Shoe factories still brush or spray adhesive onto soles by hand, which wastes glue and leaves edges bare. Builders of footwear lines need a floor-standing gantry glue dispensing machine to place in those lines. An operator lays parts on its table and a nozzle sprays round each edge by program.

One person loads it, standing at one long side. The nozzle must never pass over the table's edge there, and a stop must be in reach near both ends of that side. The machine is rolled into place, then has to stand firm on an uneven floor. The glue is water-based; drips are wiped off wet every day. Each machine ships with one holder for a sample sole, 147 x 70 x 15 mm.

About 100 are sold a year, at a middle price: cost matters, but so does a machine that a line builder can repair with stock parts. The maker is an ordinary small machine builder. It can get moulding, casting, forging, welding, turning, printing, sheet work, milling, sawing, grinding and coating done in house or nearby, and it buys catalogue components.

| Target | Limit |
|---|---|
| Sprayed field | at least 600 x 1,100 mm |
| Vertical stroke | at least 120 mm |
| Speed | 500 mm/s level, 200 mm/s vertical |
| Tool payload | 2 kg |
| Repeatability | 0.3 mm |
| Clear height over table, head raised | at least 130 mm |
| Table height | 750 to 950 mm |
| Places for holders | at least 4 |
| Glue on board | at least 2 litres, at 4 bar |
| Overall size, tubes included | 1,450 x 2,200 x 1,750 mm high |
| Mass | 200 kg |
| Supplies | 230 V single phase, 400 W for drives and controls; air at 6 bar |

The designer's answer:

**Reaching the table but not the operator**

The field decides the layout. A moving table sweeps twice its stroke: along the machine that is 2 x 1,100 = 2,200 mm, the whole permitted length before any frame is added. Across it, the edge would run in and out at the operator's waist. So the table stands still and the nozzle moves: a bridge travels across the short side, a head runs along the bridge, and a vertical axis hangs on the head. I give the axes 680, 1,260 and 140 mm.

The frame becomes 950 x 1,700 mm, with the table's surface at 862 mm. At full reach the nozzle stands 38 mm outside the frame on the operator's side. The table therefore runs on as a ledge 110 mm wide with its edge folded down, which leaves 72 mm of table beyond the nozzle. That side has no long member above the table, so loading is open. With the vertical axis hung in front of the bridge, the nozzle never reaches the rear 308 mm of the table.

For the frame I weigh welded steel tube against slotted 40 x 40 aluminium profile. A weldment 1.7 m long would need machining where the axes sit. Profile only needs sawing, tapping and drilling, and panels, clips and hinges go anywhere along its slots. M8 screws in the rails' cores hook into the next member's slot and are tightened through 7 mm holes. Four 70 kg castors carry 280 kg when the machine is rolled; M12 feet then lift the wheels 24 mm off the floor and level the machine; 9 mm of thread is left above each plate.

**Belts, and one motor for two sides**

Light ball screws fail on speed. A 16 mm screw with a 13 mm root and 1,250 mm free length may turn at about 15.1 x 13 x 10^7 / 1,250² = 1,260 rev/min, 80% of its whirling speed, while 500 mm/s needs 1,500 rev/min even at 20 mm lead. A thicker screw would pass, but it adds inertia and cost, so I use toothed belts: 30 teeth of 3 mm pitch, 90 mm a turn.

All four linear modules share one extrusion, 50 x 44 mm, with a 15 mm profile rail in its open top and the belt returning through a tunnel below. The same carriages, blocks and pulleys then serve every axis. The length of the modules that carry the bridge follows from their contents: 680 stroke + 144 carriage + 50 for half of each end block + 16 buffers + 10 clearance = 900 mm between pulleys.

Bridge, head and a 2 kg tool come to about 24 kg, an estimate to be weighed. Reaching 500 mm/s in 0.25 s takes 24 x 2 = 48 N, plus friction and chain drag. A 2.2 N m stepper straight on the 14.3 mm pulley radius gives 154 N at standstill and perhaps a third of that at speed, which leaves nothing over. A 2:1 belt reducer doubles it to about 300 N peak and 100 N rated, though the motor must then keep that third at 667 rev/min. Its 5 mm pitch belt bears 260 N; the motor's peak pulls 2.2 / 0.0127 = 173 N. The head needs only about 18 N, but takes the same drive so that one spare serves both.

The vertical axis lifts about 3.2 kg, or 31 N, against 80 N rated from a 1.2 N m motor. Its 1.3 N m power-off brake holds 1.3 x 2 / 0.0143 = 182 N at the belt.

The bridge rests on two modules 1,660 mm apart. A second motor would need its own driver and squaring routine, so a 12 mm cross shaft drives the far side. With all 100 N at the far belt, 1.43 N m twists its 1,532 mm by 0.0135 rad, or 0.19 mm at the belt. A 10 mm shaft would give 0.4 mm. Most of the twist goes when acceleration stops.

The bridge beam lies on its side. Its section has a second moment of about 250,000 mm⁴ against sag, so a 9 kg head at mid-span sinks it 88 x 1,660³ / (48 x 69,000 x 250,000) = 0.5 mm. That is the same at every pass. The head also hangs in front and twists the beam; how far this moves the nozzle is still to be worked out.

If control is lost, the bridge carries ½ x 24 x 0.5² = 3 J into four 1.5 J buffers. The head would hit a side module before its own end blocks, so two separate stops with 3 J buffers catch its 1.1 J, 10 mm past the range.

**Making a hundred a year**

Eight end blocks a machine is 800 a year in two versions. I don't expect a die to pay back, and the bearing seats would need boring anyway. They are milled from 6061, both seats in one pass so that they line up. Carriages, bridge feet and motor plates are milled too. The pulley shafts are turned and ground C45.

The cabinet's walls are laser-cut 1 mm stainless steel 304, and the table is 2 mm on five bearers. Wet wiping rules out bare steel there. Two panels and the door are folded in at the edges for stiffness; the two that must come off for service lie flat on the frame. Covers near the belts are folded and powder-coated steel. With open ends and sides, those on the two level drives would keep sleeves off, not fingers, so flaps close their ends and no gap is wider than 3 mm.

Over each bearer the table has two dowel holes for a holder, and nuts wait in the bearer's slot, so there are five stations. The holder is milled phenolic laminate, with a nest 3 mm deep for the sole. Motors, rails, bearings, chains, tank, spray valve and all the electrics but one small interface board are bought, so stock parts replace them.

**Glue, air and wires to a moving head**

The 2.5 litre pressure tank stands on two outriggers behind the frame, where it can be filled without leaning over the table. A tank on the head would add weight to both level axes. Glue comes over in a free loop, then along a tray and through the head's cable chain. Both chains bend at 63 mm radius. The cables climb from a plate behind the door, where supplies, drivers and controller sit between covered ducts.

Two stop buttons in series drop one contactor. That cuts the motor supply's mains, its 36 V output, and the 24 V to brake and valves. Nothing returns until Reset is pressed.

The floor frame goes together in a jig, then the wired plate and folded panels, then the table frame. The modules are built and tensioned on the bench and tied on. The bridge is squared before the shaft couplings are clamped. The tank, the tubes and the cables' runs to the axes come last. For service, the belt tension is set at each carriage with one jack screw.

**Where it stands against the brief**

- Field: the axes give 680 x 1,260 mm, but the outer end is not yet proven. At the last of the 680, the chain to the bridge spans 530 of its 616 mm and lifts out of its trough. It needs more links or another fixed point, and then a test at that end.
- Vertical stroke: met, 140 mm (at least 120).
- Speed: acceleration takes 48 N of the level drive's 100 N; friction and chain drag are to be measured, and both speeds tested.
- Payload: drive and brake forces suffice on paper, as worked above; to be tested.
- Repeatability: to be tested.
- Clear height: met, 147 mm (at least 130). The vertical module's lower block sets it, 16 mm below the raised nozzle.
- Table height: met, 862 mm (750 to 950).
- Holder places: met, five (at least four).
- Glue: met, 2.5 litres (at least 2, at 4 bar); the tank is rated for 6 bar.
- Nozzle inside the table's edge: met in front, with 72 mm to spare. At the ledge's near end 13 mm is left in normal travel, but a runaway head uses 10 of it before it meets its buffer. Whether the buffer gives less than the other 3 is to be worked out; if not, the ledge must grow.
- Stops near both ends: met, 95 mm from each end.
- Size: met without the fence, about 1,310 x 2,000 x 1,565 mm with tubes (at most 1,450 x 2,200 x 1,750).
- Mass: estimated at 172 kg without the fence, 169 kg of parts and 3 kg of cables and tubes; to be weighed.
- Supplies: met for 230 V and for air at 6 bar. The two power supplies give at most 350 + 50 = 400 W, and their own losses come on top. Whether the limit of 400 W includes these is to be asked of the buyer; if so, the motor supply must be smaller.
- Price: not costed; to be worked out before release.

Some weak spots remain in the model below, and those that touch safety must go before I release it for building. There is no fence or light curtain round the gantry and no safety relay, so one welded contactor could defeat a stop. The machine itself needs a fence on three sides, roofed because an arm reaches over 1,750 mm, an interlocked hatch at the tank and screen at the loading side that stay locked until the axes stand still, and a safety relay with two monitored contactors. These add to price and mass and must fit in the 140 mm of width, 200 mm of length, 185 mm of height and about 28 kg still free. Some 7 m² of 3 mm polycarbonate alone weighs 25 kg, so the fence's frame needs weight saved elsewhere; where is still to be worked out. The far ends of travel have soft limits and buffers but no switch. If either belt of the vertical axis breaks, its brake no longer holds the tool. A constant-force spring between head and tool must pull up with more than the 31 N that hangs there; its life in strokes has to be worked out. Fully lowered, the nozzle would touch the sample sole, so each program needs its own lower limit. The solenoid and brake leads fit each other's sockets. Each output is tried singly at final test, but a repairer could still swap them, so the brake needs a plug and socket of another size.

design.py (build123d, millimetres) builds the pieces and their assembly, and ends with product, the parts list, where each made piece names the folder of its shop programs. Its other words: bodies: what moves as one, the first standing still; joins: how the copies of a body hold; joints: a tree, each at 0 in the pose drawn; stops: copies that meet at the end of a range; loops: pins that close a linkage; couples: gears, screws, belts and cables; cables: drawn only; order: each copy with the way it comes from, and how far; show: about six seconds of the product at work; yearly: how many are made in a year; spec: the ratings, loads, sizes and flows of such a product; drives: what moves each axis; tools: tool points with their payload. Part 1 of 5:

FILE: design.py
"""Floor-standing three-axis gantry glue sprayer: four belt modules over a cabinet of slotted profile."""

import cmath
import math
from collections import defaultdict
from typing import NamedTuple

from build123d import *


UP, DOWN, RIGHT, LEFT, BACK, FRONT = (0, 0, 1), (0, 0, -1), (1, 0, 0), (-1, 0, 0), (0, 1, 0), (0, -1, 0)
BOTH = (-1, 1)
CUT = Mode.SUBTRACT
STANDING = (Align.CENTER, Align.CENTER, Align.MIN)
PITCH = {3: 0.5, 4: 0.7, 5: 0.8, 6: 1, 8: 1.25, 12: 1.75}
TAP_DRILL = {3: 2.5, 4: 3.3, 5: 4.2, 6: 5, 8: 6.8, 12: 10.2}
CLEAR = {3: 3.4, 4: 4.5, 5: 5.5, 6: 6.6}
CLINCH = {3: (4.2, 6.3, 1.5), 4: (5.4, 7.9, 2)}  # self-clinching nuts: hole, body, height
LEAD_IN = 0.5  # chamfer of bores and shaft ends
DOWEL_PRESS, DOWEL_SLIP, REAM_STOCK = -0.02, 0.1, 0.2  # reamed holes for ISO 2338 pins
SINK_M4, WASHER_T = (8, 4.2), 0.8
G18, G14 = (9.73, 0.907), (13.16, 1.337)  # pipe threads G1/8 and G1/4: diameter, pitch

# Frame: 40 x 40 profile with slot 8
BAR = 40
SLOT_LIP = 4.5
CORE = 6.8
WIDTH, LENGTH, POST = 950, 1700, 1000
BASE_Z, TABLE_Z = 100, 860
TOP_Z, FLOOR_Z = BASE_Z + POST, BASE_Z + BAR
LEVELS = (BASE_Z + BAR / 2, TABLE_Z - BAR / 2, TOP_Z - BAR / 2)
SHORT, LONG = WIDTH - 2 * BAR, LENGTH - 2 * BAR
BEARERS = (620, LENGTH - 620)
TABLE_BEARERS = (308, BEARERS[0], 810, BEARERS[1], LENGTH - 308)  # the middle one lies between the outriggers' screws
LEDGE, LEDGE_Y, LEDGE_BEARERS = 110, (150, LENGTH - 150), (190, LENGTH / 2, LENGTH - 190)  # the table runs on under the head's whole reach
KEY_HOLE = 7  # lets the key reach the screws in the slots
OUTRIGGER = 222
TANK_X, TANK_Y = 1073, 810
OUTRIGGERS = (TANK_Y - 50, TANK_Y + 50)
CORNER_PLATE, CORNER_INSET = (127, 179, 6), 8
CORNER_SCREWS = ((70, 20), (120, 20), (20, 80), (20, 167))
FOOT_AT, CASTOR_AT, CASTOR_PITCH = (80, 58), (95, 150), 48  # the castor swivels clear of the raised foot
FOOT_THREAD = 70  # rises 30 under the floor sheet, so that the castors carry
BRACKET_WALL, BRACKET_HOLE = 6, 24

# Sheet work; on sheets and profiles too large to tumble, cut edges are broken 0.3 by hand
PANEL_T, PANEL_FLANGE, PANEL_RECESS, PANEL_GAP = 1, 28, 1, 1
OPENING_H = TABLE_Z - BAR - FLOOR_Z
PANEL_Z, PANEL_H = FLOOR_Z + OPENING_H / 2, OPENING_H - 2 * PANEL_GAP
PANEL_LAP = 32  # the operator's and the end panel lie flat on the frame
SEAM_Y = 641
SERVICE_W, SIDE_W = SHORT - 2 * PANEL_GAP, LENGTH - BAR - SEAM_Y - 2 * PANEL_GAP
DOOR_W, DOOR_H, DOOR_FLANGE = SEAM_Y - BAR - 4, OPENING_H - 8, 20
DOOR_Y = (BAR + SEAM_Y) / 2
HINGE_Y, HINGE_ZS, HINGE_T, HINGE_REACH, HINGE_PITCH = BAR + 1, (PANEL_Z - 245, PANEL_Z + 245), 5, 21, 30
HANDLE_Y, HANDLE_CUT = 542, (20, 92)
CATCH_Y, CATCH_Z = 560, 794
INLET_AT, INLET_CUT, INLET_PITCH = (757, 752), (27.5, 32), 40  # IEC 60320 C14
GROMMET_AT, GROMMET_HOLE = (839, 746), 50
SPARE_AT, SPARE_HOLE = (680, 721), 10
AIR_AT, AIR_PITCH, AIR_SCREWS = (607, -32, 723), 48, ((21, 32), (32, 32))
BUTTON_Y, BUTTON_HOLE = 95, 22.3  # beside the ledge, where nobody leans; a second stop button at the far end
BUTTONS = {"Stop button": 780, "Start button": 720, "Pause button": 675, "Reset button": 630}
SOCKET_AT, SOCKET_HOLE = (190, 630), 16.2  # teach pendant
SWITCH_AT, SWITCH_HOLE, SWITCH_PITCH = (190, 720), 10, 36  # main switch
DOUBLER_T, BUTTON_DOUBLER, BUTTON_DOUBLER_Z, SMALL_DOUBLER = 2, (80, 220), 705, (70, 70)  # spread a hand's force on the panels
STUD_L, STUD_FLANGE, STUD_DEPTH = 10, 1, 12  # tip-ignition weld studs
EARTH_STUD, PANEL_PIN = (4, 10), (8, 9)  # shank and flange; the earth tag seats on the broad flange
CLIP_BORES, CLIP_WALL, CLIP_TAB, CLIP_REACH = {"Harness clip": 32, "Loom clip": 20, "Clip 8": 8, "Clip 6": 6}, 2, 3, 9  # lined P-clips
TABLE_T, TABLE_INSET = 2, 29
FLOOR_T, FLOOR_INSET = 1.2, 30
TROUGH_X, TROUGH_W, TROUGH_Z, TROUGH_LIP, TROUGH_T = (146, 902), 82, 819, 37, 1.5
TROUGH_SCREWS = (180, 524, 868)
TRAY_Y, TRAY_W, TRAY_Z, TRAY_WALLS, TRAY_T = (60, 1650), 78, 1173, (47, 33), 1.5
TRAY_SCREWS = range(95, 1650, 380)
TANK_PLATE, TANK_PLATE_PITCH = (170, 140, 2), 144
TANK_STUD_PITCH, TANK_STUD_L = 80, 12  # two M6 studs in the tank's base
TANK_D, TANK_H, LID_T, RING_D, RING_WALL, RING_H = 120, 245, 9, 127, 3, 20
SWING_R, SWING_TURNS, LUG_Z = 76, (100, 220, 340), 186
LID_PORTS = {"air": (37, 2), "glue": (26, 38), "safety": (10, -38), "vent": (-38, -10)}
FIXTURE_AT, FIXTURE, NEST_DEPTH = (226, 260), (170, 120, 12), 3
FIXTURE_PITCH, FIXTURE_DOWEL_PITCH, FIXTURE_SINK = 130, 90, 5.5  # every bearer has a station for it
SOLE_HEEL, SOLE_TOE = (-48, 26), (38, 35)  # place and radius of the work's two rounds

# Electrical plate, in its own face: x across, y up
PLATE_X, PLATE_W, PLATE_T, PLATE_FOOT = 660, 460, 2, 34
PLATE_Z = FLOOR_Z + FLOOR_T
PLATE_H = TABLE_Z - 4 - PLATE_Z
PLATE_SCREWS = (-180, 180)
DIN_AT, DIN_L = (60, 585), 240
FILTER_AT, EARTH_AT, EARTH_BAR_AT, EARTH_BAR_PITCH = (-130, 585), (175, 475), (175, 405), 80
MOTOR_SUPPLY_AT, LOGIC_SUPPLY_AT = (50, 415), (-160, 415)
DRIVERS_AT, DRIVER_TERMINALS_X = {"Y": (110, 240), "X": (-10, 240), "Z": (-130, 240)}, 31
CONTROLLER_AT, BOARD_AT = (-120, 75), (100, 75)
DUCT, DUCT_X, DUCT_YS = (416, 25), -20, (155, 322, 512, 658)  # slotted wiring ducts between the rows
TRUNK, TRUNK_AT = (540, 40), (210, 406)
DUCT_H, DUCT_WALL, DUCT_SLOT, DUCT_PITCH, DUCT_SCREW_PITCH = 60, 1.5, 8, 20, 320
BOARD, STANDOFF = (120, 80, 1.6), 10
BOARD_HOLES = [(x, y) for x in (-55, 0, 55) for y in (-35, 35)]
BOARD_TERMINALS = {"supply": (-40, 32), "needle": (-15, 32), "spray": (15, 32), "brake": (40, 32), "commands": (-38, -32), "homes": (-17, -32), "Y home": (14, -32), "X home": (28, -32), "Z home": (42, -32)}
SUPPLY_PLUG_PITCH, SUPPLY_PLUG_H = 3.96, 16.5  # JST VH, which fits none of the board's JST XH headers

# Belt module, in its own frame: x from the drive pulley to the idler, y across, z up from the base
BEAM_W, BEAM_H, BEAM_SLOT_Z, BEAM_LIP = 50, 44, 16, 1.6
BEAM_PORTS = ((-20.5, 40), (20.5, 40), (-10, 8.5), (10, 8.5))
BEAM_DOWELS = ((-16, 11), (16, 11))  # clock the end blocks
BLOCK_L, BLOCK_W, BLOCK_H, BLOCK_EDGE, AXIS_Z = 50, 56, 54, 1.5, 32
BLOCK_SINK, BLOCK_PITCH = 5, (22, 32)
POCKET_W, POCKET_H, POCKET_R, POCKET_DEPTH = 25, 37, 7.5, 42
BEARING_D, BEARING_W, BEARING_FLANGE = 22, 6, 1.5  # F6900, 10 x 22 x 6
SEAT_FIT = 0.02  # bearing seats are N7
SHAFT_D, SHAFT_END, SHAFT_LONG, FLAT_DEPTH = 10, 32.5, 62, 0.5
FLAT_MIDDLE, FLAT_END = 16, 10
GROOVE_D, GROOVE_W, GROOVE_AT = 9.6, 1.1, BLOCK_W / 2 + BEARING_FLANGE  # DIN 471, 10 x 1
BELT_W, TEETH = 15, 30
BIG_TEETH, SMALL_TEETH, REDUCER_TEETH = 32, 16, 51
RAIL_Z, RAIL_H, RAIL_PITCH, RAIL_SINK = 27.5, 10, 40, 4.5  # miniature profile rail 15
RUNNER_H, RUNNER_AT, RUNNER_PITCH = 16, 22, (20, 25)
CARRIAGE_X, CARRIAGE_W, CARRIAGE_UNDER, CARRIAGE_TOP = (-75, 69), 62, 47.1, 62
RIB_L, RIB_Y, RIB_Z = 86, (9, 16), RAIL_Z + RUNNER_H
CARRIAGE_PITCH, CARRIAGE_SINK = (76, 44), 5.5
CARRIAGE_DOWELS, DOWEL_OUT = ((-20, -24), (20, 24)), 5
CLAMP_AT, CLAMP_L, CLAMP_T, CLAMP_PITCH = (56.5, -60.5), 25, 6, (14, 25)  # the fixed and the sliding end, eight teeth each
FORK_X, FORK_TOP, FORK_PLAY = -44, 56, 0.2  # the carriage's two arms guide the tension block and meet the buffers
TENSION_W, TENSION_TOP, JACK_Z = 35, 61, 53
LOCK_X, LOCK_PITCH, TAKE_UP = -63.5, 49, 10
FLAG, FLAG_PITCH, FLAG_Z, SIDE_HOLES_Z, SENSOR_PITCH = (30, 24, 1.5), 16, 48, 54.5, 18
BUFFERS = {"Buffer": (10, 8, 6), "Stop buffer": (15, 15, 10)}  # diameter, height, M4 stud; 1.5 and 3 J each
BUFFER_AT, STOP_BUFFER_AT, OVERRUN = (23, 49.5), (24.5, 52.5), 10
STOP_L, STOP_T, STOP_Z, STOP_LUG, STOP_PITCH = 40, 7, (7, 45, 60), 17, 24
SPAN = {"Y": 900, "X": 1860, "Z": 354}
RAIL_HOLES = {"Y": 21, "X": 45, "Z": 8}
CARRIAGE_AT = {"Y": 113, "X": 326, "Z": 110}
TRAVEL = {"Y": (-680, 0), "X": (-60, 1200), "Z": (-140, 0)}
SENSOR_AT = CARRIAGE_AT | {"X": CARRIAGE_AT["X"] + TRAVEL["X"][0] - OVERRUN / 2}  # each flag stays in its fork from home to the buffer
TIE_PLATE, TIE_PITCH, TIES = (48, 54, 3), (28, BAR / 2 + BEAM_SLOT_Z), (308, WIDTH - 308)

# Reducer, in its own frame: x from the module's shaft to the motor, z outward from the end block
REDUCER_C = 66.28  # set by the 255 mm belt
MOTOR_S, MOTOR_L, MOTOR_CAP, MOTOR_FLANGE, MOTOR_PITCH, MOTOR_PILOT, MOTOR_SHAFT = 56.4, 83, 25, 5, 47.14, 38.1, 8  # NEMA 23
MOTOR_PLATE_X, MOTOR_PLATE_W, MOTOR_PLATE_T, SHAFT_WINDOW, TENSION_SLOT = (-28, 98), 58, 8, 28, 2
NUT_POCKET = (13, 8.2, 3)  # keeps a motor nut from turning
REDUCER_BELT_Z, HUB_L = 18, 7
COVER_X, COVER_H, COVER_T, HUB_HOLE = (-31, 101), 35.5, 1.5, 26  # the big pulley's hub turns in the hole, with 2 all round
HOOD_X, HOOD_ARM, HOOD_H, HOOD_DEPTH, HOOD_T = (-31, 102, 183), 21, 38, 102, 2
HOOD_FLAP = 30
GUARD, GUARD_Z, GUARD_SCREWS = (56, 25, 1.5), 21, (-19, 3)  # closes the hood behind the motor pulley

# Gantry
Y_AXIS_X = WIDTH - BLOCK_L / 2
Y_MIDDLES = (BEAM_W / 2, LENGTH - BAR + BEAM_W / 2)
Y_CARRIAGE_X, Y_CARRIAGE_Z = Y_AXIS_X - CARRIAGE_AT["Y"], TOP_Z + CARRIAGE_TOP
BRIDGE_X, BRIDGE_Y, BRIDGE_Z = 802, -103, 1210
FOOT_X, FOOT_H, FOOT_WALL, FOOT_TOP, FOOT_SINK = (-54, 49), BRIDGE_Z - BEAM_W / 2 - Y_CARRIAGE_Z, 11, 63, 11
FOOT_SEAT, FOOT_SCREWS, FOOT_CHAIN_HOLES = BRIDGE_X - Y_CARRIAGE_X, (-20, 0, 20), (31, 45)
CROSS_PLATE, CROSS_LIP, CROSS_SCREWS = (94, 150, 11), 2, (-65, -45, 45, 65)
HEAD_X, HEAD_Y, HEAD_Z = BRIDGE_X - CARRIAGE_TOP - CROSS_PLATE[2], BRIDGE_Y + CARRIAGE_AT["X"], 1388
TOOL_PLATE_T, TOOL_HEAD, TOOL_NECK_W, TOOL_REACH = 8, 45, 40, 228
VALVE_AT, VALVE_OUT, VALVE_D, NOZZLE_DROP = 158, 17, 26, 95  # below the carriage's middle; off the tool plate
VALVE_CLAMP, VALVE_CLAMP_PITCH, VALVE_CLAMP_EAR, SLIT = (44, 40, 20), 30, 37, 2
SOLENOID_AT, SOLENOID_T, SOLENOID_HOLES = (816, 212), 15, ((-17.5, -9), (17.5, -9))
CROSS_SHAFT_D, CROSS_SHAFT_GAP, CROSS_JOINT_Y = 12, 2, 788
CROSS_SHAFTS = ((Y_MIDDLES[0] + SHAFT_LONG + CROSS_SHAFT_GAP, CROSS_JOINT_Y - CROSS_SHAFT_GAP / 2), (CROSS_JOINT_Y + CROSS_SHAFT_GAP / 2, Y_MIDDLES[1] - SHAFT_LONG - CROSS_SHAFT_GAP))
SUPPORT_Y, SUPPORT_W, SUPPORT_T, SUPPORT_FOOT, SUPPORT_PITCH = 845, 46, 16, (64, 8), 44
SUPPORT_BEARING = (28, 8)  # 6001
SUPPORT_SEAT = SUPPORT_BEARING[0] - SEAT_FIT, SUPPORT_BEARING[1]

# Cable chains: 25 x 50 inside, bend radius 63
LINK_PITCH, LINK_H, LINK_W, LINK_WALL, LINK_PIN, LINK_BEND = 44, 32, 62, 6, 11, 41
LINK_SEAT, LINK_FLOOR, LINK_HOLES = LINK_H / 2 + 0.3, 3.3, (30, 15)
CHAIN_BRACKET_X, CHAIN_BRACKET_DROP, CHAIN_BRACKET_T = (5, 46), 12, 2
Y_CHAIN_Y, X_CHAIN_X = -42, 843


class Teeth(NamedTuple):
    """A timing belt's section: back and land are measured from the pitch line, root and tip across a tooth."""
    pitch: float
    back: float
    land: float
    height: float
    root: float
    tip: float

    def radius(self, count):
        return count * self.pitch / (2 * math.pi)


MODULE_BELT = Teeth(3, 0.8, 0.38, 1.15, 2, 0.9)  # HTD 3M
REDUCER_BELT = Teeth(5, 1.2, 0.57, 2.05, 3.1, 1.5)  # HTD 5M: it bears 260 N, and the motor's peak pulls 173


class Holes(NamedTuple):
    """Like holes, entered at spots. With a thread depth, d is the thread's size; sink is a counterbore (d, depth), ream a reamed depth."""
    spots: list
    along: tuple
    d: float
    depth: float
    thread: float = 0
    sink: tuple = ()
    ream: float = 0

    def drill_size(self):
        return TAP_DRILL[self.d] if self.thread else round(self.d - REAM_STOCK, 1) if self.ream else self.d


def nut_holes(spots, along, d, t):
    """Holes for clinch nuts, which sit on the far face of a sheet."""
    return Holes(spots, along, CLINCH[d][0], t)


def grid(dx, dy, z=0, at=(0, 0)):
    return [(at[0] + i * dx / 2, at[1] + j * dy / 2, z) for i in BOTH for j in BOTH]


def pair(at, dx=0, dy=0, z=0):
    return [(at[0] + s * dx / 2, at[1] + s * dy / 2, z) for s in BOTH]


def rod(d, at, along, length, mode=Mode.ADD):
    with Locations(*[Plane(spot, z_dir=along) for spot in (at if isinstance(at, list) else [at])]):
        Cylinder(d / 2, length, align=STANDING, mode=mode)


def slab(x0, x1, y0, y1, z0, z1, mode=Mode.ADD):
    with Locations(((x0 + x1) / 2, (y0 + y1) / 2, (z0 + z1) / 2)):
        Box(abs(x1 - x0), abs(y1 - y0), abs(z1 - z0), mode=mode)


def hexagon(flats, at, along, length, mode=Mode.ADD):
    face = Face(Wire.make_polygon([Vector(flats / math.sqrt(3), 0).rotate(Axis.Z, 60 * k) for k in range(6)]))
    extrude(Plane(at, z_dir=along) * face, amount=length, dir=along, mode=mode)


def drill(*groups):
    for holes in groups:
        rod(holes.drill_size(), holes.spots, holes.along, holes.depth, CUT)
        if holes.thread or holes.ream:
            rod(holes.d, holes.spots, holes.along, holes.thread or holes.ream, CUT)
        if holes.sink:
            rod(holes.sink[0], holes.spots, holes.along, holes.sink[1], CUT)


def lead_in(d, at, along):
    with Locations(Plane(at, z_dir=along)):
        Cone(d / 2 + LEAD_IN, d / 2, LEAD_IN, align=STANDING, mode=CUT)


def outline(*corners):
    """A face through corners (x, y) or (x, y, radius)."""
    spots, arcs = [Vector(*c[:2]) for c in corners], []
    for k, corner in enumerate(corners):
        here, radius = spots[k], corner[2] if len(corner) > 2 else 0
        a, b = (spots[k - 1] - here).normalized(), (spots[(k + 1) % len(spots)] - here).normalized()
        half = math.radians(a.get_angle(b)) / 2
        reach = radius / math.tan(half)
        arcs.append((here + a * reach, here + (a + b).normalized() * (radius / math.sin(half) - radius), here + b * reach) if radius else (here,))
    edges = []
    for arc, following in zip(arcs, arcs[1:] + arcs[:1]):
        if len(arc) == 3:
            edges.append(Edge.make_three_point_arc(*arc))
        if (following[0] - arc[-1]).length > 1e-6:
            edges.append(Edge.make_line(arc[-1], following[0]))
    face = Face(Wire(edges))
    return face if face.normal_at().Z > 0 else -face


def oblong(x0, x1, y0, y1, radius=0):
    return outline((x0, y0, radius), (x1, y0, radius), (x1, y1, radius), (x0, y1, radius))


def mirrored(half):
    """The corners of a whole outline from those at positive x."""
    return [*half, *[(-c[0], *c[1:]) for c in reversed(half)]]


def folded(path, t, radius=None):
    """The section of sheet folded square along path; the metal lies to the left of it."""
    radius, spots = radius or t, [Vector(*p) for p in path]
    normals = [Vector(0, 0, 1).cross(b - a).normalized() for a, b in zip(spots, spots[1:])]
    near, far = [path[0]], [tuple(spots[0] + normals[0] * t)[:2]]
    for spot, before, after in zip(spots[1:], normals, normals[1:]):
        left = before.cross(after).Z > 0
        near.append((spot.X, spot.Y, radius + t * left))
        far.append((*tuple(spot + (before + after) * t)[:2], radius + t * (not left)))
    return outline(*near, path[-1], tuple(spots[-1] + normals[-1] * t)[:2], *reversed(far))


def turned(*corners, mode=Mode.ADD):
    """Revolves corners (radius, z) about z."""
    revolve(Plane.XZ * outline(*corners), Axis.Z, mode=mode)


def spot(at, z=UP, x=None):
    return Plane(at, x_dir=x, z_dir=z).location


def moved(at, along, distance):
    return tuple(Vector(at) + Vector(along) * distance)


def against(way):
    return tuple(-v for v in way)


# Where the modules, reducers and chains lie
MODULES = {
    "near": spot((Y_AXIS_X, Y_MIDDLES[0], TOP_Z), UP, LEFT),
    "far": spot((Y_AXIS_X, Y_MIDDLES[1], TOP_Z), UP, LEFT),
    "X": spot((BRIDGE_X, BRIDGE_Y, BRIDGE_Z), LEFT, BACK),
    "Z": spot((HEAD_X, HEAD_Y, HEAD_Z), LEFT, DOWN),
}
REDUCERS = {
    "Y": MODULES["near"] * spot((0, BLOCK_W / 2, AXIS_Z), BACK, UP),
    "X": MODULES["X"] * spot((0, -BLOCK_W / 2, AXIS_Z), FRONT, DOWN),
    "Z": MODULES["Z"] * spot((0, BLOCK_W / 2, AXIS_Z), BACK, DOWN),
}
HOOD_TOP = HEAD_Z + MOTOR_PLATE_W / 2 + HOOD_T
TOOL = spot((HEAD_X - CARRIAGE_TOP, HEAD_Y, HEAD_Z - CARRIAGE_AT["Z"]), LEFT, DOWN)
VALVE = Pos(HEAD_X - CARRIAGE_TOP - TOOL_PLATE_T - VALVE_OUT, HEAD_Y, HEAD_Z - CARRIAGE_AT["Z"] - VALVE_AT)
ELECTRICS = spot((PLATE_X, BEARERS[0] - BAR / 2 - PLATE_T, PLATE_Z), FRONT, RIGHT)
SERVICE_FACE = spot((WIDTH / 2, PANEL_RECESS, FLOOR_Z + PANEL_H / 2), BACK, RIGHT)
OPERATOR_FACE = spot((-PANEL_T, LENGTH / 2, PANEL_Z), RIGHT, BACK)
END_FACE = spot((WIDTH / 2, LENGTH + PANEL_T, PANEL_Z), FRONT, RIGHT)
SIDE_FACE = spot((WIDTH - PANEL_RECESS, (SEAM_Y + LENGTH - BAR) / 2, FLOOR_Z + PANEL_H / 2), LEFT, BACK)
DOOR_FACE = spot((WIDTH, DOOR_Y, PANEL_Z), LEFT, BACK)


class Chain(NamedTuple):
    """A cable chain: its frame lies at the fixed pin, x along the lower run. end is the moving pin, which the axis shifts by way."""
    frame: Location
    links: int
    end: tuple
    heading: float
    way: int
    carrier: str
    mover: str

    def headings(self, travel=0):
        """The slope of each link: a run on the floor, the bend, and a straight run to the moving end."""
        goal = complex(self.end[0] + self.way * travel, self.end[1])

        def slopes(run, top):
            return [min(max((k + 1 - run) * bend, 0), top) for k in range(self.links)]

        def miss(run, top):
            return sum(cmath.rect(LINK_PITCH, math.radians(slope)) for slope in slopes(run, top)) - goal

        def cross(a, b):
            return (a.conjugate() * b).imag

        for bend in (LINK_BEND - k / 2 for k in range(70)):
            top = self.heading - 15
            run = (self.links + goal.real / LINK_PITCH - top / bend) / 2
            for _ in range(30):
                off = miss(run, top)
                by_run, by_top = (miss(run + 0.001, top) - off) * 1000, (miss(run, top + 0.001) - off) * 1000
                det = cross(by_run, by_top)
                if abs(off) < 1e-6 or abs(det) < 1e-6:
                    break
                run, top = run - max(-1, min(1, cross(off, by_top) / det)), top - max(-10, min(10, cross(by_run, off) / det))
            if abs(off) < 1e-3 and self.heading - top < LINK_BEND - 3:
                return slopes(run, top)
        raise ValueError("the chain doesn't reach")

    def bends(self, travel=0):
        slopes = self.headings(travel)
        return [b - a for a, b in zip([0, *slopes], slopes)]

    def places(self):
        """Each link's place, and last the moving end's."""
        places, pin = [], Vector()
        for slope in [*self.headings(), self.heading]:
            places.append(self.frame * Pos(pin) * Rot(0, -slope, 0))
            pin += Vector(LINK_PITCH, 0).rotate(Axis.Y, -slope)
        return places


X_CHAIN_Z = TRAY_Z + TRAY_T + LINK_SEAT
CHAINS = {
    "Y": Chain(spot((578, Y_CHAIN_Y, TROUGH_Z + TROUGH_T + LINK_SEAT), UP, LEFT), 14, (-259, 322), 150, -1, "frame", "bridge"),
    "X": Chain(spot((X_CHAIN_X, 880, X_CHAIN_Z), UP, BACK), 23, (-618, HOOD_TOP - HOOD_T - LINK_SEAT - X_CHAIN_Z), 180, 1, "bridge", "head"),
}
CHAIN_PLACES = {axis: chain.places() for axis, chain in CHAINS.items()}


def seen_from(frame, points, source=Location()):
    """Points given in source, in the coordinates of frame."""
    return [tuple(round(v, 3) for v in (frame.inverse() * source * Pos(*p)).position) for p in points]


def end_holes(way):
    """The screw holes of a chain's fixed (-1) or moving (1) end, on the face that it is screwed to."""
    return [(way * LINK_HOLES[0], s * LINK_HOLES[1], -LINK_SEAT) for s in BOTH]


# Frame

def profile_section():
    """Corners of the 40 x 40 profile, and of its four corner voids."""
    half, lip = BAR / 2, BAR / 2 - SLOT_LIP
    slot = [(-4.1, half, 0.5), (-4.1, lip), (-10.25, lip), (-10.25, 12), (-6, 7.8), (6, 7.8), (10.25, 12), (10.25, lip), (4.1, lip), (4.1, half, 0.5), (half, half, 3)]
    void = [(12.3, 12.3, 0.5), (18, 12.3, 0.5), (18, 18, 1.5), (12.3, 18, 0.5)]
    quarters = [lambda x, y: (x, y), lambda x, y: (y, -x), lambda x, y: (-x, -y), lambda x, y: (-y, x)]
    return [(*turn(*c[:2]), *c[2:]) for turn in quarters for c in slot], [[(*turn(*c[:2]), c[2]) for c in void] for turn in quarters]


def core_taps(length, ends=2):
    return [Holes([(0, 0, 0)], UP, 8, 30, 24), Holes([(0, 0, length)], DOWN, 8, 30, 24)][:ends]


def key_holes(places, along=RIGHT):
    return Holes([moved((0, 0, z), along, -BAR / 2) for z in places], along, KEY_HOLE, BAR)


MEMBERS = {
    "post": (POST, [key_holes([z - BASE_Z for z in LEVELS], way) for way in (RIGHT, BACK)]),
    "short_rail": (SHORT, core_taps(SHORT)),
    "long_rail": (LONG, [*core_taps(LONG), key_holes([y - BAR for y in BEARERS])]),
    "tank_rail": (LONG, [*core_taps(LONG), key_holes([y - BAR for y in TABLE_BEARERS + OUTRIGGERS])]),
    "ledge_rail": (LONG, [*core_taps(LONG), key_holes([y - BAR for y in TABLE_BEARERS + LEDGE_BEARERS])]),
    "outrigger": (OUTRIGGER, core_taps(OUTRIGGER, 1)),
    "ledge_bearer": (LEDGE - 2 * TABLE_T - PANEL_GAP, core_taps(LEDGE, 1)),
}


def member(length, holes):
    corners, voids = profile_section()
    with BuildPart() as bar:
        with BuildSketch():
            add(outline(*corners))
            add([outline(*void) for void in voids], mode=CUT)
            Circle(CORE / 2, mode=CUT)
        extrude(amount=length)
        drill(*holes)
    return bar.part


def make_post():
    return member(*MEMBERS["post"])


def make_short_rail():
    return member(*MEMBERS["short_rail"])


def make_long_rail():
    return member(*MEMBERS["long_rail"])


def make_tank_rail():
    return member(*MEMBERS["tank_rail"])


def make_ledge_rail():
    return member(*MEMBERS["ledge_rail"])


def make_outrigger():
    return member(*MEMBERS["outrigger"])


def make_ledge_bearer():
    return member(*MEMBERS["ledge_bearer"])


CORNER_T = CORNER_PLATE[2]
CORNER_TAPS = [Holes([(*FOOT_AT, CORNER_T)], DOWN, 12, CORNER_T, CORNER_T), Holes(grid(CASTOR_PITCH, CASTOR_PITCH, CORNER_T, CASTOR_AT), DOWN, 6, CORNER_T, CORNER_T)]


def make_corner_plate():
    with BuildPart() as plate:
        extrude(oblong(CORNER_INSET, CORNER_INSET + CORNER_PLATE[0], CORNER_INSET, CORNER_INSET + CORNER_PLATE[1], 5), amount=CORNER_T)
        drill(Holes([(*p, 0) for p in CORNER_SCREWS], UP, CLEAR[6], CORNER_T), *CORNER_TAPS)
    return plate.part


def make_tie_plate():
    w, h, t = TIE_PLATE
    with BuildPart() as plate:
        extrude(oblong(-w / 2, w / 2, -h / 2, h / 2, 4), amount=t)
        drill(Holes(grid(*TIE_PITCH), UP, CLEAR[5], t))
    return plate.part


# Cabinet

def pan(width, height, depth):
    """A sheet with all four edges folded in; its show face is z = 0."""
    relief = 2 * PANEL_T + 0.5
    for plane, across, along in ((Plane.XZ, width, height), (Plane.YZ, height, width)):
        section = folded([(-across / 2, depth), (-across / 2, 0), (across / 2, 0), (across / 2, depth)], PANEL_T)
        extrude(plane * section, amount=along / 2 - relief, both=True)


def panel_screws(width, pitch):
    count = round((width - 120) / pitch) + 1
    return [round((width - 120) * (k / (count - 1) - 0.5)) for k in range(count)]


def flange_spots(width, edge):
    """Where a folded panel's lower (1) or upper (-1) flange lies over a rail's slot."""
    return [(x, edge * PANEL_H / 2, BAR / 2 - PANEL_RECESS) for x in panel_screws(width, 400)]


def panel(width):
    pan(width, PANEL_H, PANEL_FLANGE)
    drill(Holes(flange_spots(width, 1), FRONT, CLEAR[5], PANEL_T))


def flat_panel_screws(opening):
    """A flat panel's screws in the two rails, and those in the two posts."""
    return [p for x in panel_screws(opening, 300) for p in pair((x, 0), dy=OPENING_H + BAR, z=PANEL_T)], pair((0, 0), opening + BAR, z=PANEL_T)


def flat_panel(opening):
    x, y = opening / 2 + PANEL_LAP, OPENING_H / 2 + PANEL_LAP
    extrude(oblong(-x, x, -y, y, 5), amount=PANEL_T)
    drill(*[Holes(spots, DOWN, CLEAR[5], PANEL_T) for spots in flat_panel_screws(opening)])


def pierce(frame, d, points):
    drill(Holes(seen_from(frame, points), UP, d, PANEL_T))


INLET_SCREWS = [(INLET_AT[0] + s * INLET_PITCH / 2, PANEL_RECESS, INLET_AT[1]) for s in BOTH]
AIR_HOLES = [(AIR_AT[0] + x, PANEL_RECESS, AIR_AT[2] + z) for x, z in AIR_SCREWS]
DOOR_SCREWS = [(WIDTH, HINGE_Y + HINGE_REACH, z + s * HINGE_PITCH / 2) for z in HINGE_ZS for s in BOTH]
SWITCH_SCREWS = [(-PANEL_T, y, z) for y, z, _ in grid(SWITCH_PITCH, SWITCH_PITCH, 0, SWITCH_AT)]


def make_service_panel():
    (x, y, _), = seen_from(SERVICE_FACE, [(INLET_AT[0], PANEL_RECESS, INLET_AT[1])])
    with BuildPart() as sheet:
        panel(SERVICE_W)
        extrude(oblong(x - INLET_CUT[0] / 2, x + INLET_CUT[0] / 2, y - INLET_CUT[1] / 2, y + INLET_CUT[1] / 2, 1.5), amount=PANEL_T, mode=CUT)
        pierce(SERVICE_FACE, CLEAR[3], INLET_SCREWS)
        pierce(SERVICE_FACE, CLEAR[5], AIR_HOLES)
        for (x, z), d in ((GROMMET_AT, GROMMET_HOLE), (SPARE_AT, SPARE_HOLE)):
            pierce(SERVICE_FACE, d, [(x, PANEL_RECESS, z)])
    return sheet.part


def make_end_panel():
    with BuildPart() as sheet:
        flat_panel(SHORT)
    return sheet.part


def make_operator_panel():
    side = BAR / 2 + PANEL_GAP
    with BuildPart() as sheet:
        flat_panel(LONG)
        for x, y, _ in seen_from(OPERATOR_FACE, [(0, y, LEVELS[1]) for y in LEDGE_BEARERS]):
            extrude(oblong(x - side, x + side, y - side, y + side, 2), amount=PANEL_T, mode=CUT)
        pierce(OPERATOR_FACE, BUTTON_HOLE, [(-PANEL_T, BUTTON_Y, z) for z in BUTTONS.values()] + [(-PANEL_T, LENGTH - BUTTON_Y, BUTTONS["Stop button"])])
        pierce(OPERATOR_FACE, SOCKET_HOLE, [(-PANEL_T, *SOCKET_AT)])
        pierce(OPERATOR_FACE, SWITCH_HOLE, [(-PANEL_T, *SWITCH_AT)])
        pierce(OPERATOR_FACE, CLEAR[4], SWITCH_SCREWS)
    return sheet.part


def doubler(size, d, spots):
    w, h = size
    with BuildPart() as plate:
        extrude(oblong(-w / 2, w / 2, -h / 2, h / 2, 5), amount=DOUBLER_T)
        drill(Holes(spots, UP, d, DOUBLER_T))
    return plate.part


def make_button_doubler():
    return doubler(BUTTON_DOUBLER, BUTTON_HOLE, [(0, z - BUTTON_DOUBLER_Z, 0) for z in BUTTONS.values()])


def make_stop_doubler():
    return doubler(SMALL_DOUBLER, BUTTON_HOLE, [(0, 0, 0)])


def make_air_doubler():
    return doubler(SMALL_DOUBLER, CLEAR[5], pair((0, 0), AIR_SCREWS[1][0] - AIR_SCREWS[0][0]))


def make_side_panel():
    with BuildPart() as sheet:
        panel(SIDE_W)
    return sheet.part


def make_door():
    x, (w, h) = HANDLE_Y - DOOR_Y, HANDLE_CUT
    with BuildPart() as sheet:
        pan(DOOR_W, DOOR_H, DOOR_FLANGE)
        pierce(DOOR_FACE, CLEAR[5], DOOR_SCREWS)
        extrude(oblong(x - w / 2, x + w / 2, -h / 2, h / 2, 1), amount=PANEL_T, mode=CUT)
    return sheet.part


TABLE_SCREWS = [(x, y, 0) for x in (BAR / 2, WIDTH - BAR / 2) for y in (80, *BEARERS, LENGTH - 80)]
LEDGE_SCREWS = [(BAR / 2 - LEDGE, y, 0) for y in LEDGE_BEARERS]
BEARER_SCREWS = [p for y in TABLE_BEARERS for p in (*pair((FIXTURE_AT[0], y), FIXTURE_PITCH), (600, y, 0))]
STATION_DOWELS = Holes([p for y in TABLE_BEARERS for p in pair((FIXTURE_AT[0], y), FIXTURE_DOWEL_PITCH, z=TABLE_T)], DOWN, 4 + DOWEL_SLIP, TABLE_T, ream=TABLE_T)
FIXTURE_SCREWS = BEARER_SCREWS[:2]
FLOOR_SCREWS = [(PLATE_X + x, BEARERS[0], 0) for x in PLATE_SCREWS] + [(100, BEARERS[0], 0), (100, BEARERS[1], 0), (WIDTH - 100, BEARERS[1], 0)]


def make_table_top():
    half, notch = WIDTH / 2, WIDTH / 2 - BAR - PANEL_GAP
    side = [(notch, TABLE_INSET, 2), (notch, BAR + PANEL_GAP, 0.5), (half, BAR + PANEL_GAP, 2), (half, LENGTH - BAR - PANEL_GAP, 2), (notch, LENGTH - BAR - PANEL_GAP, 0.5), (notch, LENGTH, 2)]
    with BuildPart() as sheet:
        extrude(Pos(half, 0) * outline(*mirrored(side)), amount=TABLE_T)
        extrude(Plane.XZ.offset(-LEDGE_Y[1]) * folded([(0, TABLE_T), (-LEDGE, TABLE_T), (-LEDGE, -BAR)], TABLE_T), amount=LEDGE_Y[1] - LEDGE_Y[0])
        drill(Holes(TABLE_SCREWS + LEDGE_SCREWS + BEARER_SCREWS, UP, CLEAR[5], TABLE_T), STATION_DOWELS)
    return sheet.part


def make_floor_sheet():
    with BuildPart() as sheet:
        extrude(oblong(FLOOR_INSET, WIDTH - FLOOR_INSET, BAR + PANEL_GAP, LENGTH - BAR - PANEL_GAP, 2), amount=FLOOR_T)
        drill(Holes(FLOOR_SCREWS, UP, CLEAR[5], FLOOR_T))
    return sheet.part


TROUGH, TRAY = Pos(0, 0, TROUGH_Z), Pos(BRIDGE_X, 0, TRAY_Z)
TROUGH_NUTS = [nut_holes(seen_from(TROUGH, end_holes(-1), CHAINS["Y"].frame), DOWN, 3, TROUGH_T)]
TRAY_NUTS = [nut_holes(seen_from(TRAY, end_holes(-1), CHAINS["X"].frame), DOWN, 3, TRAY_T)]


class Clip(NamedTuple):
    """A P-clip whose screw enters a face at a point; out is that face's normal, and the loop lies toward a side."""
    name: str
    at: tuple
    out: tuple
    toward: tuple

    def place(self):
        return spot(moved(self.at, self.toward, CLIP_BORES[self.name] / 2 + CLIP_REACH), against(self.out), against(self.toward))


def tray_clip(name, lane, y):
    return Clip(name, (X_CHAIN_X - lane - CLIP_BORES[name] / 2 - CLIP_REACH, y, TRAY_Z + TRAY_T), UP, RIGHT)


# The tubes are made fast where they come onto the bridge and along the tray
GLUE_LANE, AIR_LANE = 21, 12.5
GLUE_CLIPS = [Clip("Clip 6", (BRIDGE_X + TRAY_W, 170, TRAY_Z + TRAY_WALLS[1] - 6.5), RIGHT, UP), *[tray_clip("Clip 6", GLUE_LANE, y) for y in (280, 700)]]
AIR_CLIP = tray_clip("Clip 8", AIR_LANE, 140)
TRAY_CLIP_HOLES = [Holes(seen_from(TRAY, [clip.at]), against(clip.out), CLEAR[5], TRAY_T) for clip in (*GLUE_CLIPS, AIR_CLIP)]


def make_chain_trough():
    top = TABLE_Z - TROUGH_Z
    with BuildPart() as sheet:
        section = folded([(-TROUGH_W, TROUGH_LIP), (-TROUGH_W, 0), (0, 0), (0, top), (TABLE_INSET - 1, top)], TROUGH_T)
        extrude(Plane.YZ.offset(TROUGH_X[0]) * section, amount=TROUGH_X[1] - TROUGH_X[0])
        drill(Holes([(x, BAR / 2, top) for x in TROUGH_SCREWS], UP, CLEAR[5], TROUGH_T), *TROUGH_NUTS)
    return sheet.part


def make_chain_tray():
    with BuildPart() as sheet:
        section = folded([(0, TRAY_WALLS[0]), (0, 0), (TRAY_W, 0), (TRAY_W, TRAY_WALLS[1])], TRAY_T)
        extrude(Plane.XZ.offset(-TRAY_Y[1]) * section, amount=TRAY_Y[1] - TRAY_Y[0])
        drill(Holes([(0, y, BRIDGE_Z - TRAY_Z) for y in TRAY_SCREWS], RIGHT, CLEAR[5], TRAY_T), *TRAY_NUTS, *TRAY_CLIP_HOLES)
    return sheet.part


SUPPLIES = {"Motor supply": (MOTOR_SUPPLY_AT, (215, 115), (150, 129), 9), "Logic supply": (LOGIC_SUPPLY_AT, (99, 82), (60, 96), 5)}  # place, size, holes in its feet, terminals
DRIVER_PITCH, CONTROLLER_PITCH, FILTER_PITCH, DIN_PITCH = 111, (150, 80), 75, 220
UNIT_SCREWS = [
    *[p for at, _, pitch, _ in SUPPLIES.values() for p in grid(*pitch, 0, at)],
    *[p for at in DRIVERS_AT.values() for p in pair(at, dy=DRIVER_PITCH)],
    *grid(*CONTROLLER_PITCH, 0, CONTROLLER_AT),
    *pair(FILTER_AT, FILTER_PITCH),
    *pair(EARTH_BAR_AT, dy=EARTH_BAR_PITCH),
]
SHORT_SCREWS = [*pair(DIN_AT, DIN_PITCH), (*EARTH_AT, 0)]
DUCT_HOLES = Holes(pair((0, 0), DUCT_SCREW_PITCH), UP, CLEAR[4], DUCT_WALL)
DUCT_SCREWS = [*[p for y in DUCT_YS for p in pair((DUCT_X, y), DUCT_SCREW_PITCH)], *pair(TRUNK_AT, dy=DUCT_SCREW_PITCH)]
STANDOFFS = [(BOARD_AT[0] + x, BOARD_AT[1] + y, 0) for x, y in BOARD_HOLES]
PLATE_NUTS = [nut_holes(UNIT_SCREWS + SHORT_SCREWS + DUCT_SCREWS, DOWN, 4, PLATE_T), nut_holes(STANDOFFS, DOWN, 3, PLATE_T)]


def make_electrical_plate():
    with BuildPart() as sheet:
        extrude(Plane.YZ * folded([(PLATE_H, 0), (0, 0), (0, -PLATE_FOOT)], PLATE_T), amount=PLATE_W / 2, both=True)
        drill(Holes([(x, LEVELS[1] - PLATE_Z, 0) for x in PLATE_SCREWS], DOWN, CLEAR[5], PLATE_T))
        drill(Holes([(x, 0, -BAR / 2 - PLATE_T) for x in PLATE_SCREWS], BACK, CLEAR[5], PLATE_T), *PLATE_NUTS)
    return sheet.part


def make_interface_board():
    w, h, t = BOARD
    with BuildPart() as board:
        extrude(oblong(-w / 2, w / 2, -h / 2, h / 2), amount=t)
        drill(Holes([(*at, 0) for at in BOARD_HOLES], UP, 3.2, t))
    return board.part


TANK_SCREWS = grid(TANK_PLATE_PITCH, OUTRIGGERS[1] - OUTRIGGERS[0])
TANK_STUDS = pair((0, 0), TANK_STUD_PITCH)


def make_tank_plate():
    w, h, t = TANK_PLATE
    with BuildPart() as plate:
        extrude(oblong(-w / 2, w / 2, -h / 2, h / 2, 5), amount=t)
        drill(Holes(TANK_SCREWS, UP, CLEAR[5], t), Holes(TANK_STUDS, UP, CLEAR[6], t))
    return plate.part


def make_tank_ring():
    with BuildPart() as ring:
        rod(RING_D, (0, 0, 0), UP, RING_H)
        rod(RING_D - 2 * RING_WALL, (0, 0, 0), UP, RING_H, CUT)
    return ring.part


def sole_outline(play=0):
    (x0, r0), (x1, r1) = [(x, r + play) for x, r in (SOLE_HEEL, SOLE_TOE)]
    lean = math.asin((r1 - r0) / (x1 - x0))
    heel, toe = [[(x - r * math.sin(lean), s * r * math.cos(lean)) for s in BOTH] for x, r in ((x0, r0), (x1, r1))]
    return Face(Wire([Edge.make_line(heel[0], toe[0]), Edge.make_three_point_arc(toe[0], (x1 + r1, 0), toe[1]), Edge.make_line(toe[1], heel[1]), Edge.make_three_point_arc(heel[1], (x0 - r0, 0), heel[0])]))


def fixture_outline():
    return oblong(-FIXTURE[0] / 2, FIXTURE[0] / 2, -FIXTURE[1] / 2, FIXTURE[1] / 2, 6)


def nest_outline():
    return sole_outline(0.3)


FIXTURE_HOLES = Holes([(x - FIXTURE_AT[0], y - FIXTURE_AT[1], FIXTURE[2]) for x, y, _ in FIXTURE_SCREWS], DOWN, CLEAR[5], FIXTURE[2], sink=(9.5, FIXTURE_SINK))
FIXTURE_DOWELS = Holes(pair((0, TABLE_BEARERS[0] - FIXTURE_AT[1]), FIXTURE_DOWEL_PITCH), UP, 4 + DOWEL_PRESS, FIXTURE[2], ream=FIXTURE[2])


def make_fixture():
    with BuildPart() as plate:
        extrude(fixture_outline(), amount=FIXTURE[2])
        extrude(Plane.XY.offset(FIXTURE[2]) * nest_outline(), amount=NEST_DEPTH, dir=DOWN, mode=CUT)
        drill(FIXTURE_HOLES, FIXTURE_DOWELS)
    return plate.part


# Belt modules

def beam_section():
    """Corners of the module's extrusion, and of the belt tunnel and the two corner voids."""
    side, lip, z = BEAM_W / 2, BEAM_W / 2 - BEAM_LIP, BEAM_SLOT_Z
    under = [(3.5, 6), (5.5, 4), (5.5, BEAM_LIP), (3.1, BEAM_LIP), (3.1, 0), (side, 0, 1)]
    slot = [(side, z - 3.1), (lip, z - 3.1), (lip, z - 5.5), (21, z - 5.5), (19, z - 3.5), (19, z + 3.5), (21, z + 5.5), (lip, z + 5.5), (lip, z + 3.1), (side, z + 3.1)]
    top = [(side, BEAM_H, 1.5), (16.75, BEAM_H, 0.5), (16.75, 35.5), (22.5, 33), (22.5, 24.5, 1), (8, 24.5), (8, RAIL_Z)]
    tunnel = [(5.5, 8.5, 1), (5.5, 14), (16.5, 14, 1), (16.5, 21.5, 1)]
    return mirrored(under + slot + top), [mirrored(tunnel), *[[(s * y, z, 1) for y, z in ((14.5, 2.5), (22.5, 2.5), (22.5, 8), (14.5, 8))] for s in BOTH]]


def rail_holes(axis):
    return [(k - (RAIL_HOLES[axis] - 1) / 2) * RAIL_PITCH for k in range(RAIL_HOLES[axis])]


def beam_holes(axis):
    ends = ((BLOCK_L / 2, RIGHT), (SPAN[axis] - BLOCK_L / 2, LEFT))
    return [
        Holes([(SPAN[axis] / 2 + x, 0, RAIL_Z) for x in rail_holes(axis)], DOWN, 3, 6, 6),
        *[Holes([(x, *p) for p in BEAM_PORTS], way, 4, 16, 12) for x, way in ends],
        *[Holes([(x, *p) for p in BEAM_DOWELS], way, 3 + DOWEL_SLIP, 6.2, ream=6) for x, way in ends],
    ]


def beam(axis):
    corners, voids = beam_section()
    with BuildPart() as bar:
        with BuildSketch(Plane.YZ.offset(BLOCK_L / 2)):
            add(outline(*corners))
            add([outline(*void) for void in voids], mode=CUT)
        extrude(amount=SPAN[axis] - BLOCK_L)
        drill(*beam_holes(axis))
    return bar.part


def make_y_beam():
    return beam("Y")


def make_x_beam():
    return beam("X")


def make_z_beam():
    return beam("Z")


BLOCK_SCREWS = Holes([(-BLOCK_L / 2, *p) for p in BEAM_PORTS], RIGHT, CLEAR[4], BLOCK_L, sink=(8, BLOCK_SINK))
BLOCK_DOWELS = Holes([(BLOCK_L / 2, *p) for p in BEAM_DOWELS], LEFT, 3 + DOWEL_PRESS, 7, ream=6)
BUFFER_TAPS = Holes([(BLOCK_L / 2, s * BUFFER_AT[0], BUFFER_AT[1]) for s in BOTH], LEFT, 4, 9, 7.5)
BLOCK_TAPS = [Holes([(x, s * BLOCK_W / 2, z) for x, z, _ in grid(*BLOCK_PITCH, 0, (0, AXIS_Z))], (0, -s, 0), 4, 13, 9.5) for s in BOTH]


def block_outline():
    return Plane.YZ.offset(-BLOCK_L / 2) * oblong(-BLOCK_W / 2, BLOCK_W / 2, 0, BLOCK_H, BLOCK_EDGE)


def pulley_pocket():
    return Plane.YZ.offset(BLOCK_L / 2) * oblong(-POCKET_W / 2, POCKET_W / 2, AXIS_Z - POCKET_H / 2, AXIS_Z + POCKET_H / 2, POCKET_R)

def end_block(taps):
    with BuildPart() as block:
        extrude(block_outline(), amount=BLOCK_L)
        extrude(pulley_pocket(), amount=-POCKET_DEPTH, mode=CUT)
        rod(BEARING_D - SEAT_FIT, (0, -BLOCK_W / 2, AXIS_Z), BACK, BLOCK_W, CUT)
        for s in BOTH:
            lead_in(BEARING_D - SEAT_FIT, (0, s * BLOCK_W / 2, AXIS_Z), (0, -s, 0))
        drill(BLOCK_SCREWS, BLOCK_DOWELS, BUFFER_TAPS, *taps)
    return block.part


def make_drive_block():
    return end_block(BLOCK_TAPS)


def make_idler_block():
    return end_block([])


SHAFTS = {"idler": (SHAFT_END, SHAFT_END), "drive": (SHAFT_END, SHAFT_LONG), "through": (SHAFT_LONG, SHAFT_LONG)}  # reach to each side of the pulley
FLATS = ((-FLAT_MIDDLE / 2, FLAT_MIDDLE / 2), (SHAFT_LONG - FLAT_END, SHAFT_LONG))


def pulley_shaft(reach, flats):
    with BuildPart() as shaft:
        rod(SHAFT_D, (0, 0, -reach[0]), UP, sum(reach))
        chamfer(shaft.edges().filter_by(GeomType.CIRCLE), LEAD_IN)
        for s in BOTH:
            near, far = s * GROOVE_AT, s * (GROOVE_AT + GROOVE_W)
            turned((GROOVE_D / 2, near), (SHAFT_D, near), (SHAFT_D, far), (GROOVE_D / 2, far), mode=CUT)
        for z0, z1 in flats:
            slab(SHAFT_D / 2 - FLAT_DEPTH, SHAFT_D, -SHAFT_D, SHAFT_D, z0, z1, CUT)
    return shaft.part


def make_idler_shaft():
    return pulley_shaft(SHAFTS["idler"], ())


def make_drive_shaft():
    return pulley_shaft(SHAFTS["drive"], FLATS)


def make_through_shaft():
    return pulley_shaft(SHAFTS["through"], FLATS)


def cross_shaft(y0, y1):
    with BuildPart() as shaft:
        rod(CROSS_SHAFT_D, (0, 0, 0), UP, y1 - y0)
    return shaft.part


def make_near_cross_shaft():
    return cross_shaft(*CROSS_SHAFTS[0])


def make_far_cross_shaft():
    return cross_shaft(*CROSS_SHAFTS[1])


CARRIAGE_T = CARRIAGE_TOP - CARRIAGE_UNDER
SCREW_SEAT = CARRIAGE_TOP - CARRIAGE_SINK
RUNNER_SCREWS = [p for s in BOTH for p in grid(*RUNNER_PITCH, CARRIAGE_TOP, (s * RUNNER_AT, 0))]
CARRIAGE_HOLES = [
    Holes([*RUNNER_SCREWS, *grid(*CLAMP_PITCH, CARRIAGE_TOP, (CLAMP_AT[0], 0))], DOWN, CLEAR[3], CARRIAGE_TOP - RIB_Z, sink=(6.5, CARRIAGE_SINK)),
    Holes(grid(*CARRIAGE_PITCH, CARRIAGE_TOP), DOWN, 5, CARRIAGE_T, CARRIAGE_T),
    Holes([(FORK_X, 0, JACK_Z)], RIGHT, 4, 18, 15),
    Holes(pair((0, -CARRIAGE_W / 2), FLAG_PITCH, z=SIDE_HOLES_Z), BACK, 3, 9, 6),
]
LOCK_TAPS = Holes(pair((LOCK_X, 0), dy=LOCK_PITCH, z=FORK_TOP), DOWN, 4, FORK_TOP - CARRIAGE_UNDER, FORK_TOP - CARRIAGE_UNDER)
CARRIAGE_PINS = Holes([(*p, CARRIAGE_TOP) for p in CARRIAGE_DOWELS], DOWN, 4 + DOWEL_PRESS, 9, ream=8)
TENSION_HOLES = [
    Holes(grid(*CLAMP_PITCH, TENSION_TOP), DOWN, CLEAR[3], TENSION_TOP - CARRIAGE_UNDER, sink=(6.5, TENSION_TOP - SCREW_SEAT)),
    Holes([(-CLAMP_L / 2, 0, JACK_Z)], RIGHT, CLEAR[4], CLAMP_L, sink=SINK_M4),
]


def pin_holes(z, along, depth, ream):
    """The holes of a piece that goes onto a carriage's two dowels."""
    return Holes([(*p, z) for p in CARRIAGE_DOWELS], along, 4 + DOWEL_SLIP, depth, ream=ream)


def carriage_outline():
    return Plane.XY.offset(CARRIAGE_UNDER) * oblong(*CARRIAGE_X, -CARRIAGE_W / 2, CARRIAGE_W / 2, 2)


def carriage_ribs():
    return [Plane.XY.offset(RIB_Z) * oblong(-RIB_L / 2, RIB_L / 2, *sorted(s * y for y in RIB_Y), 1) for s in BOTH]


def fork_gap():
    side = (TENSION_W + FORK_PLAY) / 2
    return Plane.XY.offset(CARRIAGE_UNDER) * oblong(CARRIAGE_X[0] - 10, FORK_X, -side, side, 5.5)


def fork_step():
    side = CARRIAGE_W / 2 + 10
    return Plane.XY.offset(FORK_TOP) * oblong(CARRIAGE_X[0] - 10, FORK_X, -side, side, 9)


def make_carriage():
    with BuildPart() as carriage:
        extrude(carriage_outline(), amount=CARRIAGE_T)
        extrude(Compound(carriage_ribs()), amount=CARRIAGE_UNDER - RIB_Z)
        extrude(fork_gap(), amount=CARRIAGE_T, mode=CUT)
        extrude(fork_step(), amount=CARRIAGE_T, mode=CUT)
        drill(*CARRIAGE_HOLES, LOCK_TAPS, CARRIAGE_PINS)
    return carriage.part


def tension_tongue():
    return Plane.XY.offset(CARRIAGE_UNDER) * oblong(-CLAMP_L / 2, CLAMP_L / 2, -TENSION_W / 2, TENSION_W / 2, 5)


def tension_wings():
    return Plane.XY.offset(FORK_TOP) * oblong(-CLAMP_L / 2, CLAMP_L / 2, -CARRIAGE_W / 2, CARRIAGE_W / 2, 2)


def slots_along_x(spots, d, travel):
    return [Plane.XY.offset(z) * oblong(x - (d + travel) / 2, x + (d + travel) / 2, y - d / 2, y + d / 2, d / 2) for x, y, z in spots]


def lock_slots():
    return slots_along_x(pair((0, 0), dy=LOCK_PITCH, z=FORK_TOP), CLEAR[4], TAKE_UP)


def make_tension_block():
    """Its tongue slides in the carriage's fork; a jack screw draws the belt up, and two screws then clamp its wings on the arms."""
    with BuildPart() as block:
        extrude(tension_tongue(), amount=FORK_TOP - CARRIAGE_UNDER)
        extrude(tension_wings(), amount=TENSION_TOP - FORK_TOP)
        extrude(Compound(lock_slots()), amount=TENSION_TOP - FORK_TOP, mode=CUT)
        drill(*TENSION_HOLES)
    return block.part


def make_home_flag():
    w, h, t = FLAG
    with BuildPart() as flag:
        extrude(outline(*mirrored([(w / 4, -h / 2, 1), (w / 4, 0, 1), (w / 2, 0, 1), (w / 2, h / 2, 2)])), amount=t)
        drill(Holes(pair((0, SIDE_HOLES_Z - FLAG_Z), FLAG_PITCH), UP, CLEAR[3], t))
    return flag.part


STOP_SIDE = -BEAM_W / 2 - STOP_T
STOP_HOLES = Holes(pair((-STOP_L / 2, -BEAM_W / 2), STOP_PITCH, z=BEAM_SLOT_Z), FRONT, CLEAR[5], STOP_T)
STOP_TAP = Holes([(0, -STOP_BUFFER_AT[0], STOP_BUFFER_AT[1])], LEFT, 4, 15, 12)


def stop_outline():
    return Plane.XZ.offset(STOP_LUG) * oblong(-STOP_L, 0, STOP_Z[0], STOP_Z[2], 1)


def stop_rebate():
    return Plane.XZ.offset(STOP_LUG) * oblong(-STOP_L - 10, 10, STOP_Z[0] - 3, STOP_Z[1], 9)


def make_end_stop():
    """Its web is screwed to a side slot of the X beam; its lug carries a buffer in the carriage's way."""
    with BuildPart() as stop:
        extrude(stop_outline(), amount=-STOP_SIDE - STOP_LUG)
        extrude(stop_rebate(), amount=BEAM_W / 2 - STOP_LUG, mode=CUT)
        drill(STOP_HOLES, STOP_TAP)
    return stop.part


# Reducers

COVER_SCREWS = [Holes([(x, s * MOTOR_PLATE_W / 2, MOTOR_PLATE_T / 2) for x in (0, REDUCER_C)], (0, -s, 0), 3, 7.5, 5.5) for s in BOTH]
MOTOR_SCREWS = grid(MOTOR_PITCH, MOTOR_PITCH, 0, (REDUCER_C, 0))
PILOT_BORE = MOTOR_PILOT + 0.1
MOTOR_PLATE_SCREWS = Holes(grid(*BLOCK_PITCH[::-1], MOTOR_PLATE_T), DOWN, CLEAR[4], MOTOR_PLATE_T, sink=SINK_M4)


def motor_plate_outline():
    return oblong(*MOTOR_PLATE_X, -MOTOR_PLATE_W / 2, MOTOR_PLATE_W / 2, 2)


def tension_slots():
    """The motor slides in these to tighten the reducer's belt."""
    return slots_along_x(MOTOR_SCREWS, CLEAR[5], TENSION_SLOT)


def pilot_slot():
    return slots_along_x([(REDUCER_C, 0, 0)], PILOT_BORE, TENSION_SLOT)[0]


def nut_pockets():
    dx, dy = NUT_POCKET[0] / 2, NUT_POCKET[1] / 2
    return [Plane.XY.offset(MOTOR_PLATE_T) * oblong(x - dx, x + dx, y - dy, y + dy, 2.5) for x, y, _ in MOTOR_SCREWS]


def make_motor_plate():
    with BuildPart() as plate:
        extrude(motor_plate_outline(), amount=MOTOR_PLATE_T)
        rod(SHAFT_WINDOW, (0, 0, 0), UP, MOTOR_PLATE_T, CUT)
        extrude(pilot_slot(), amount=MOTOR_PLATE_T, mode=CUT)
        chamfer([edge for wire in plate.faces().sort_by(Axis.Z)[0].inner_wires() for edge in wire.edges()], LEAD_IN)
        extrude(Compound(tension_slots()), amount=MOTOR_PLATE_T, mode=CUT)
        extrude(Compound(nut_pockets()), amount=-NUT_POCKET[2], mode=CUT)
        drill(MOTOR_PLATE_SCREWS, *COVER_SCREWS)
    return plate.part


def make_belt_cover():
    """Its end flaps reach down past the ends of the motor plate, so that no finger gets to the belt."""
    (x0, x1), side, relief, low = COVER_X, MOTOR_PLATE_W / 2 + COVER_T, 2 * COVER_T + 0.5, MOTOR_PLATE_T / 2
    with BuildPart() as cover:
        extrude(Plane.YZ.offset(x0 + relief) * folded([(side, 0), (side, COVER_H), (-side, COVER_H), (-side, 0)], COVER_T), amount=x1 - x0 - 2 * relief)
        extrude(Plane.XZ * folded([(x1, low), (x1, COVER_H), (x0, COVER_H), (x0, low)], COVER_T), amount=side - relief, both=True)
        drill(Holes([(0, 0, COVER_H)], DOWN, HUB_HOLE, COVER_T))
        drill(Holes([(x, -side, z) for x, _, z in COVER_SCREWS[0].spots], BACK, CLEAR[3], 2 * side))
    return cover.part


SOLENOID_SCREWS = [(SOLENOID_AT[0] + x, SOLENOID_AT[1] + y, HOOD_TOP) for x, y in SOLENOID_HOLES]
HOOD_NUTS = [
    nut_holes(seen_from(REDUCERS["Z"], SOLENOID_SCREWS), FRONT, 3, HOOD_T),
    nut_holes(seen_from(REDUCERS["Z"], end_holes(1), CHAIN_PLACES["X"][-1]), BACK, 3, HOOD_T),
    nut_holes([(HOOD_X[1], y, GUARD_Z) for y in GUARD_SCREWS], LEFT, 3, HOOD_T),
]
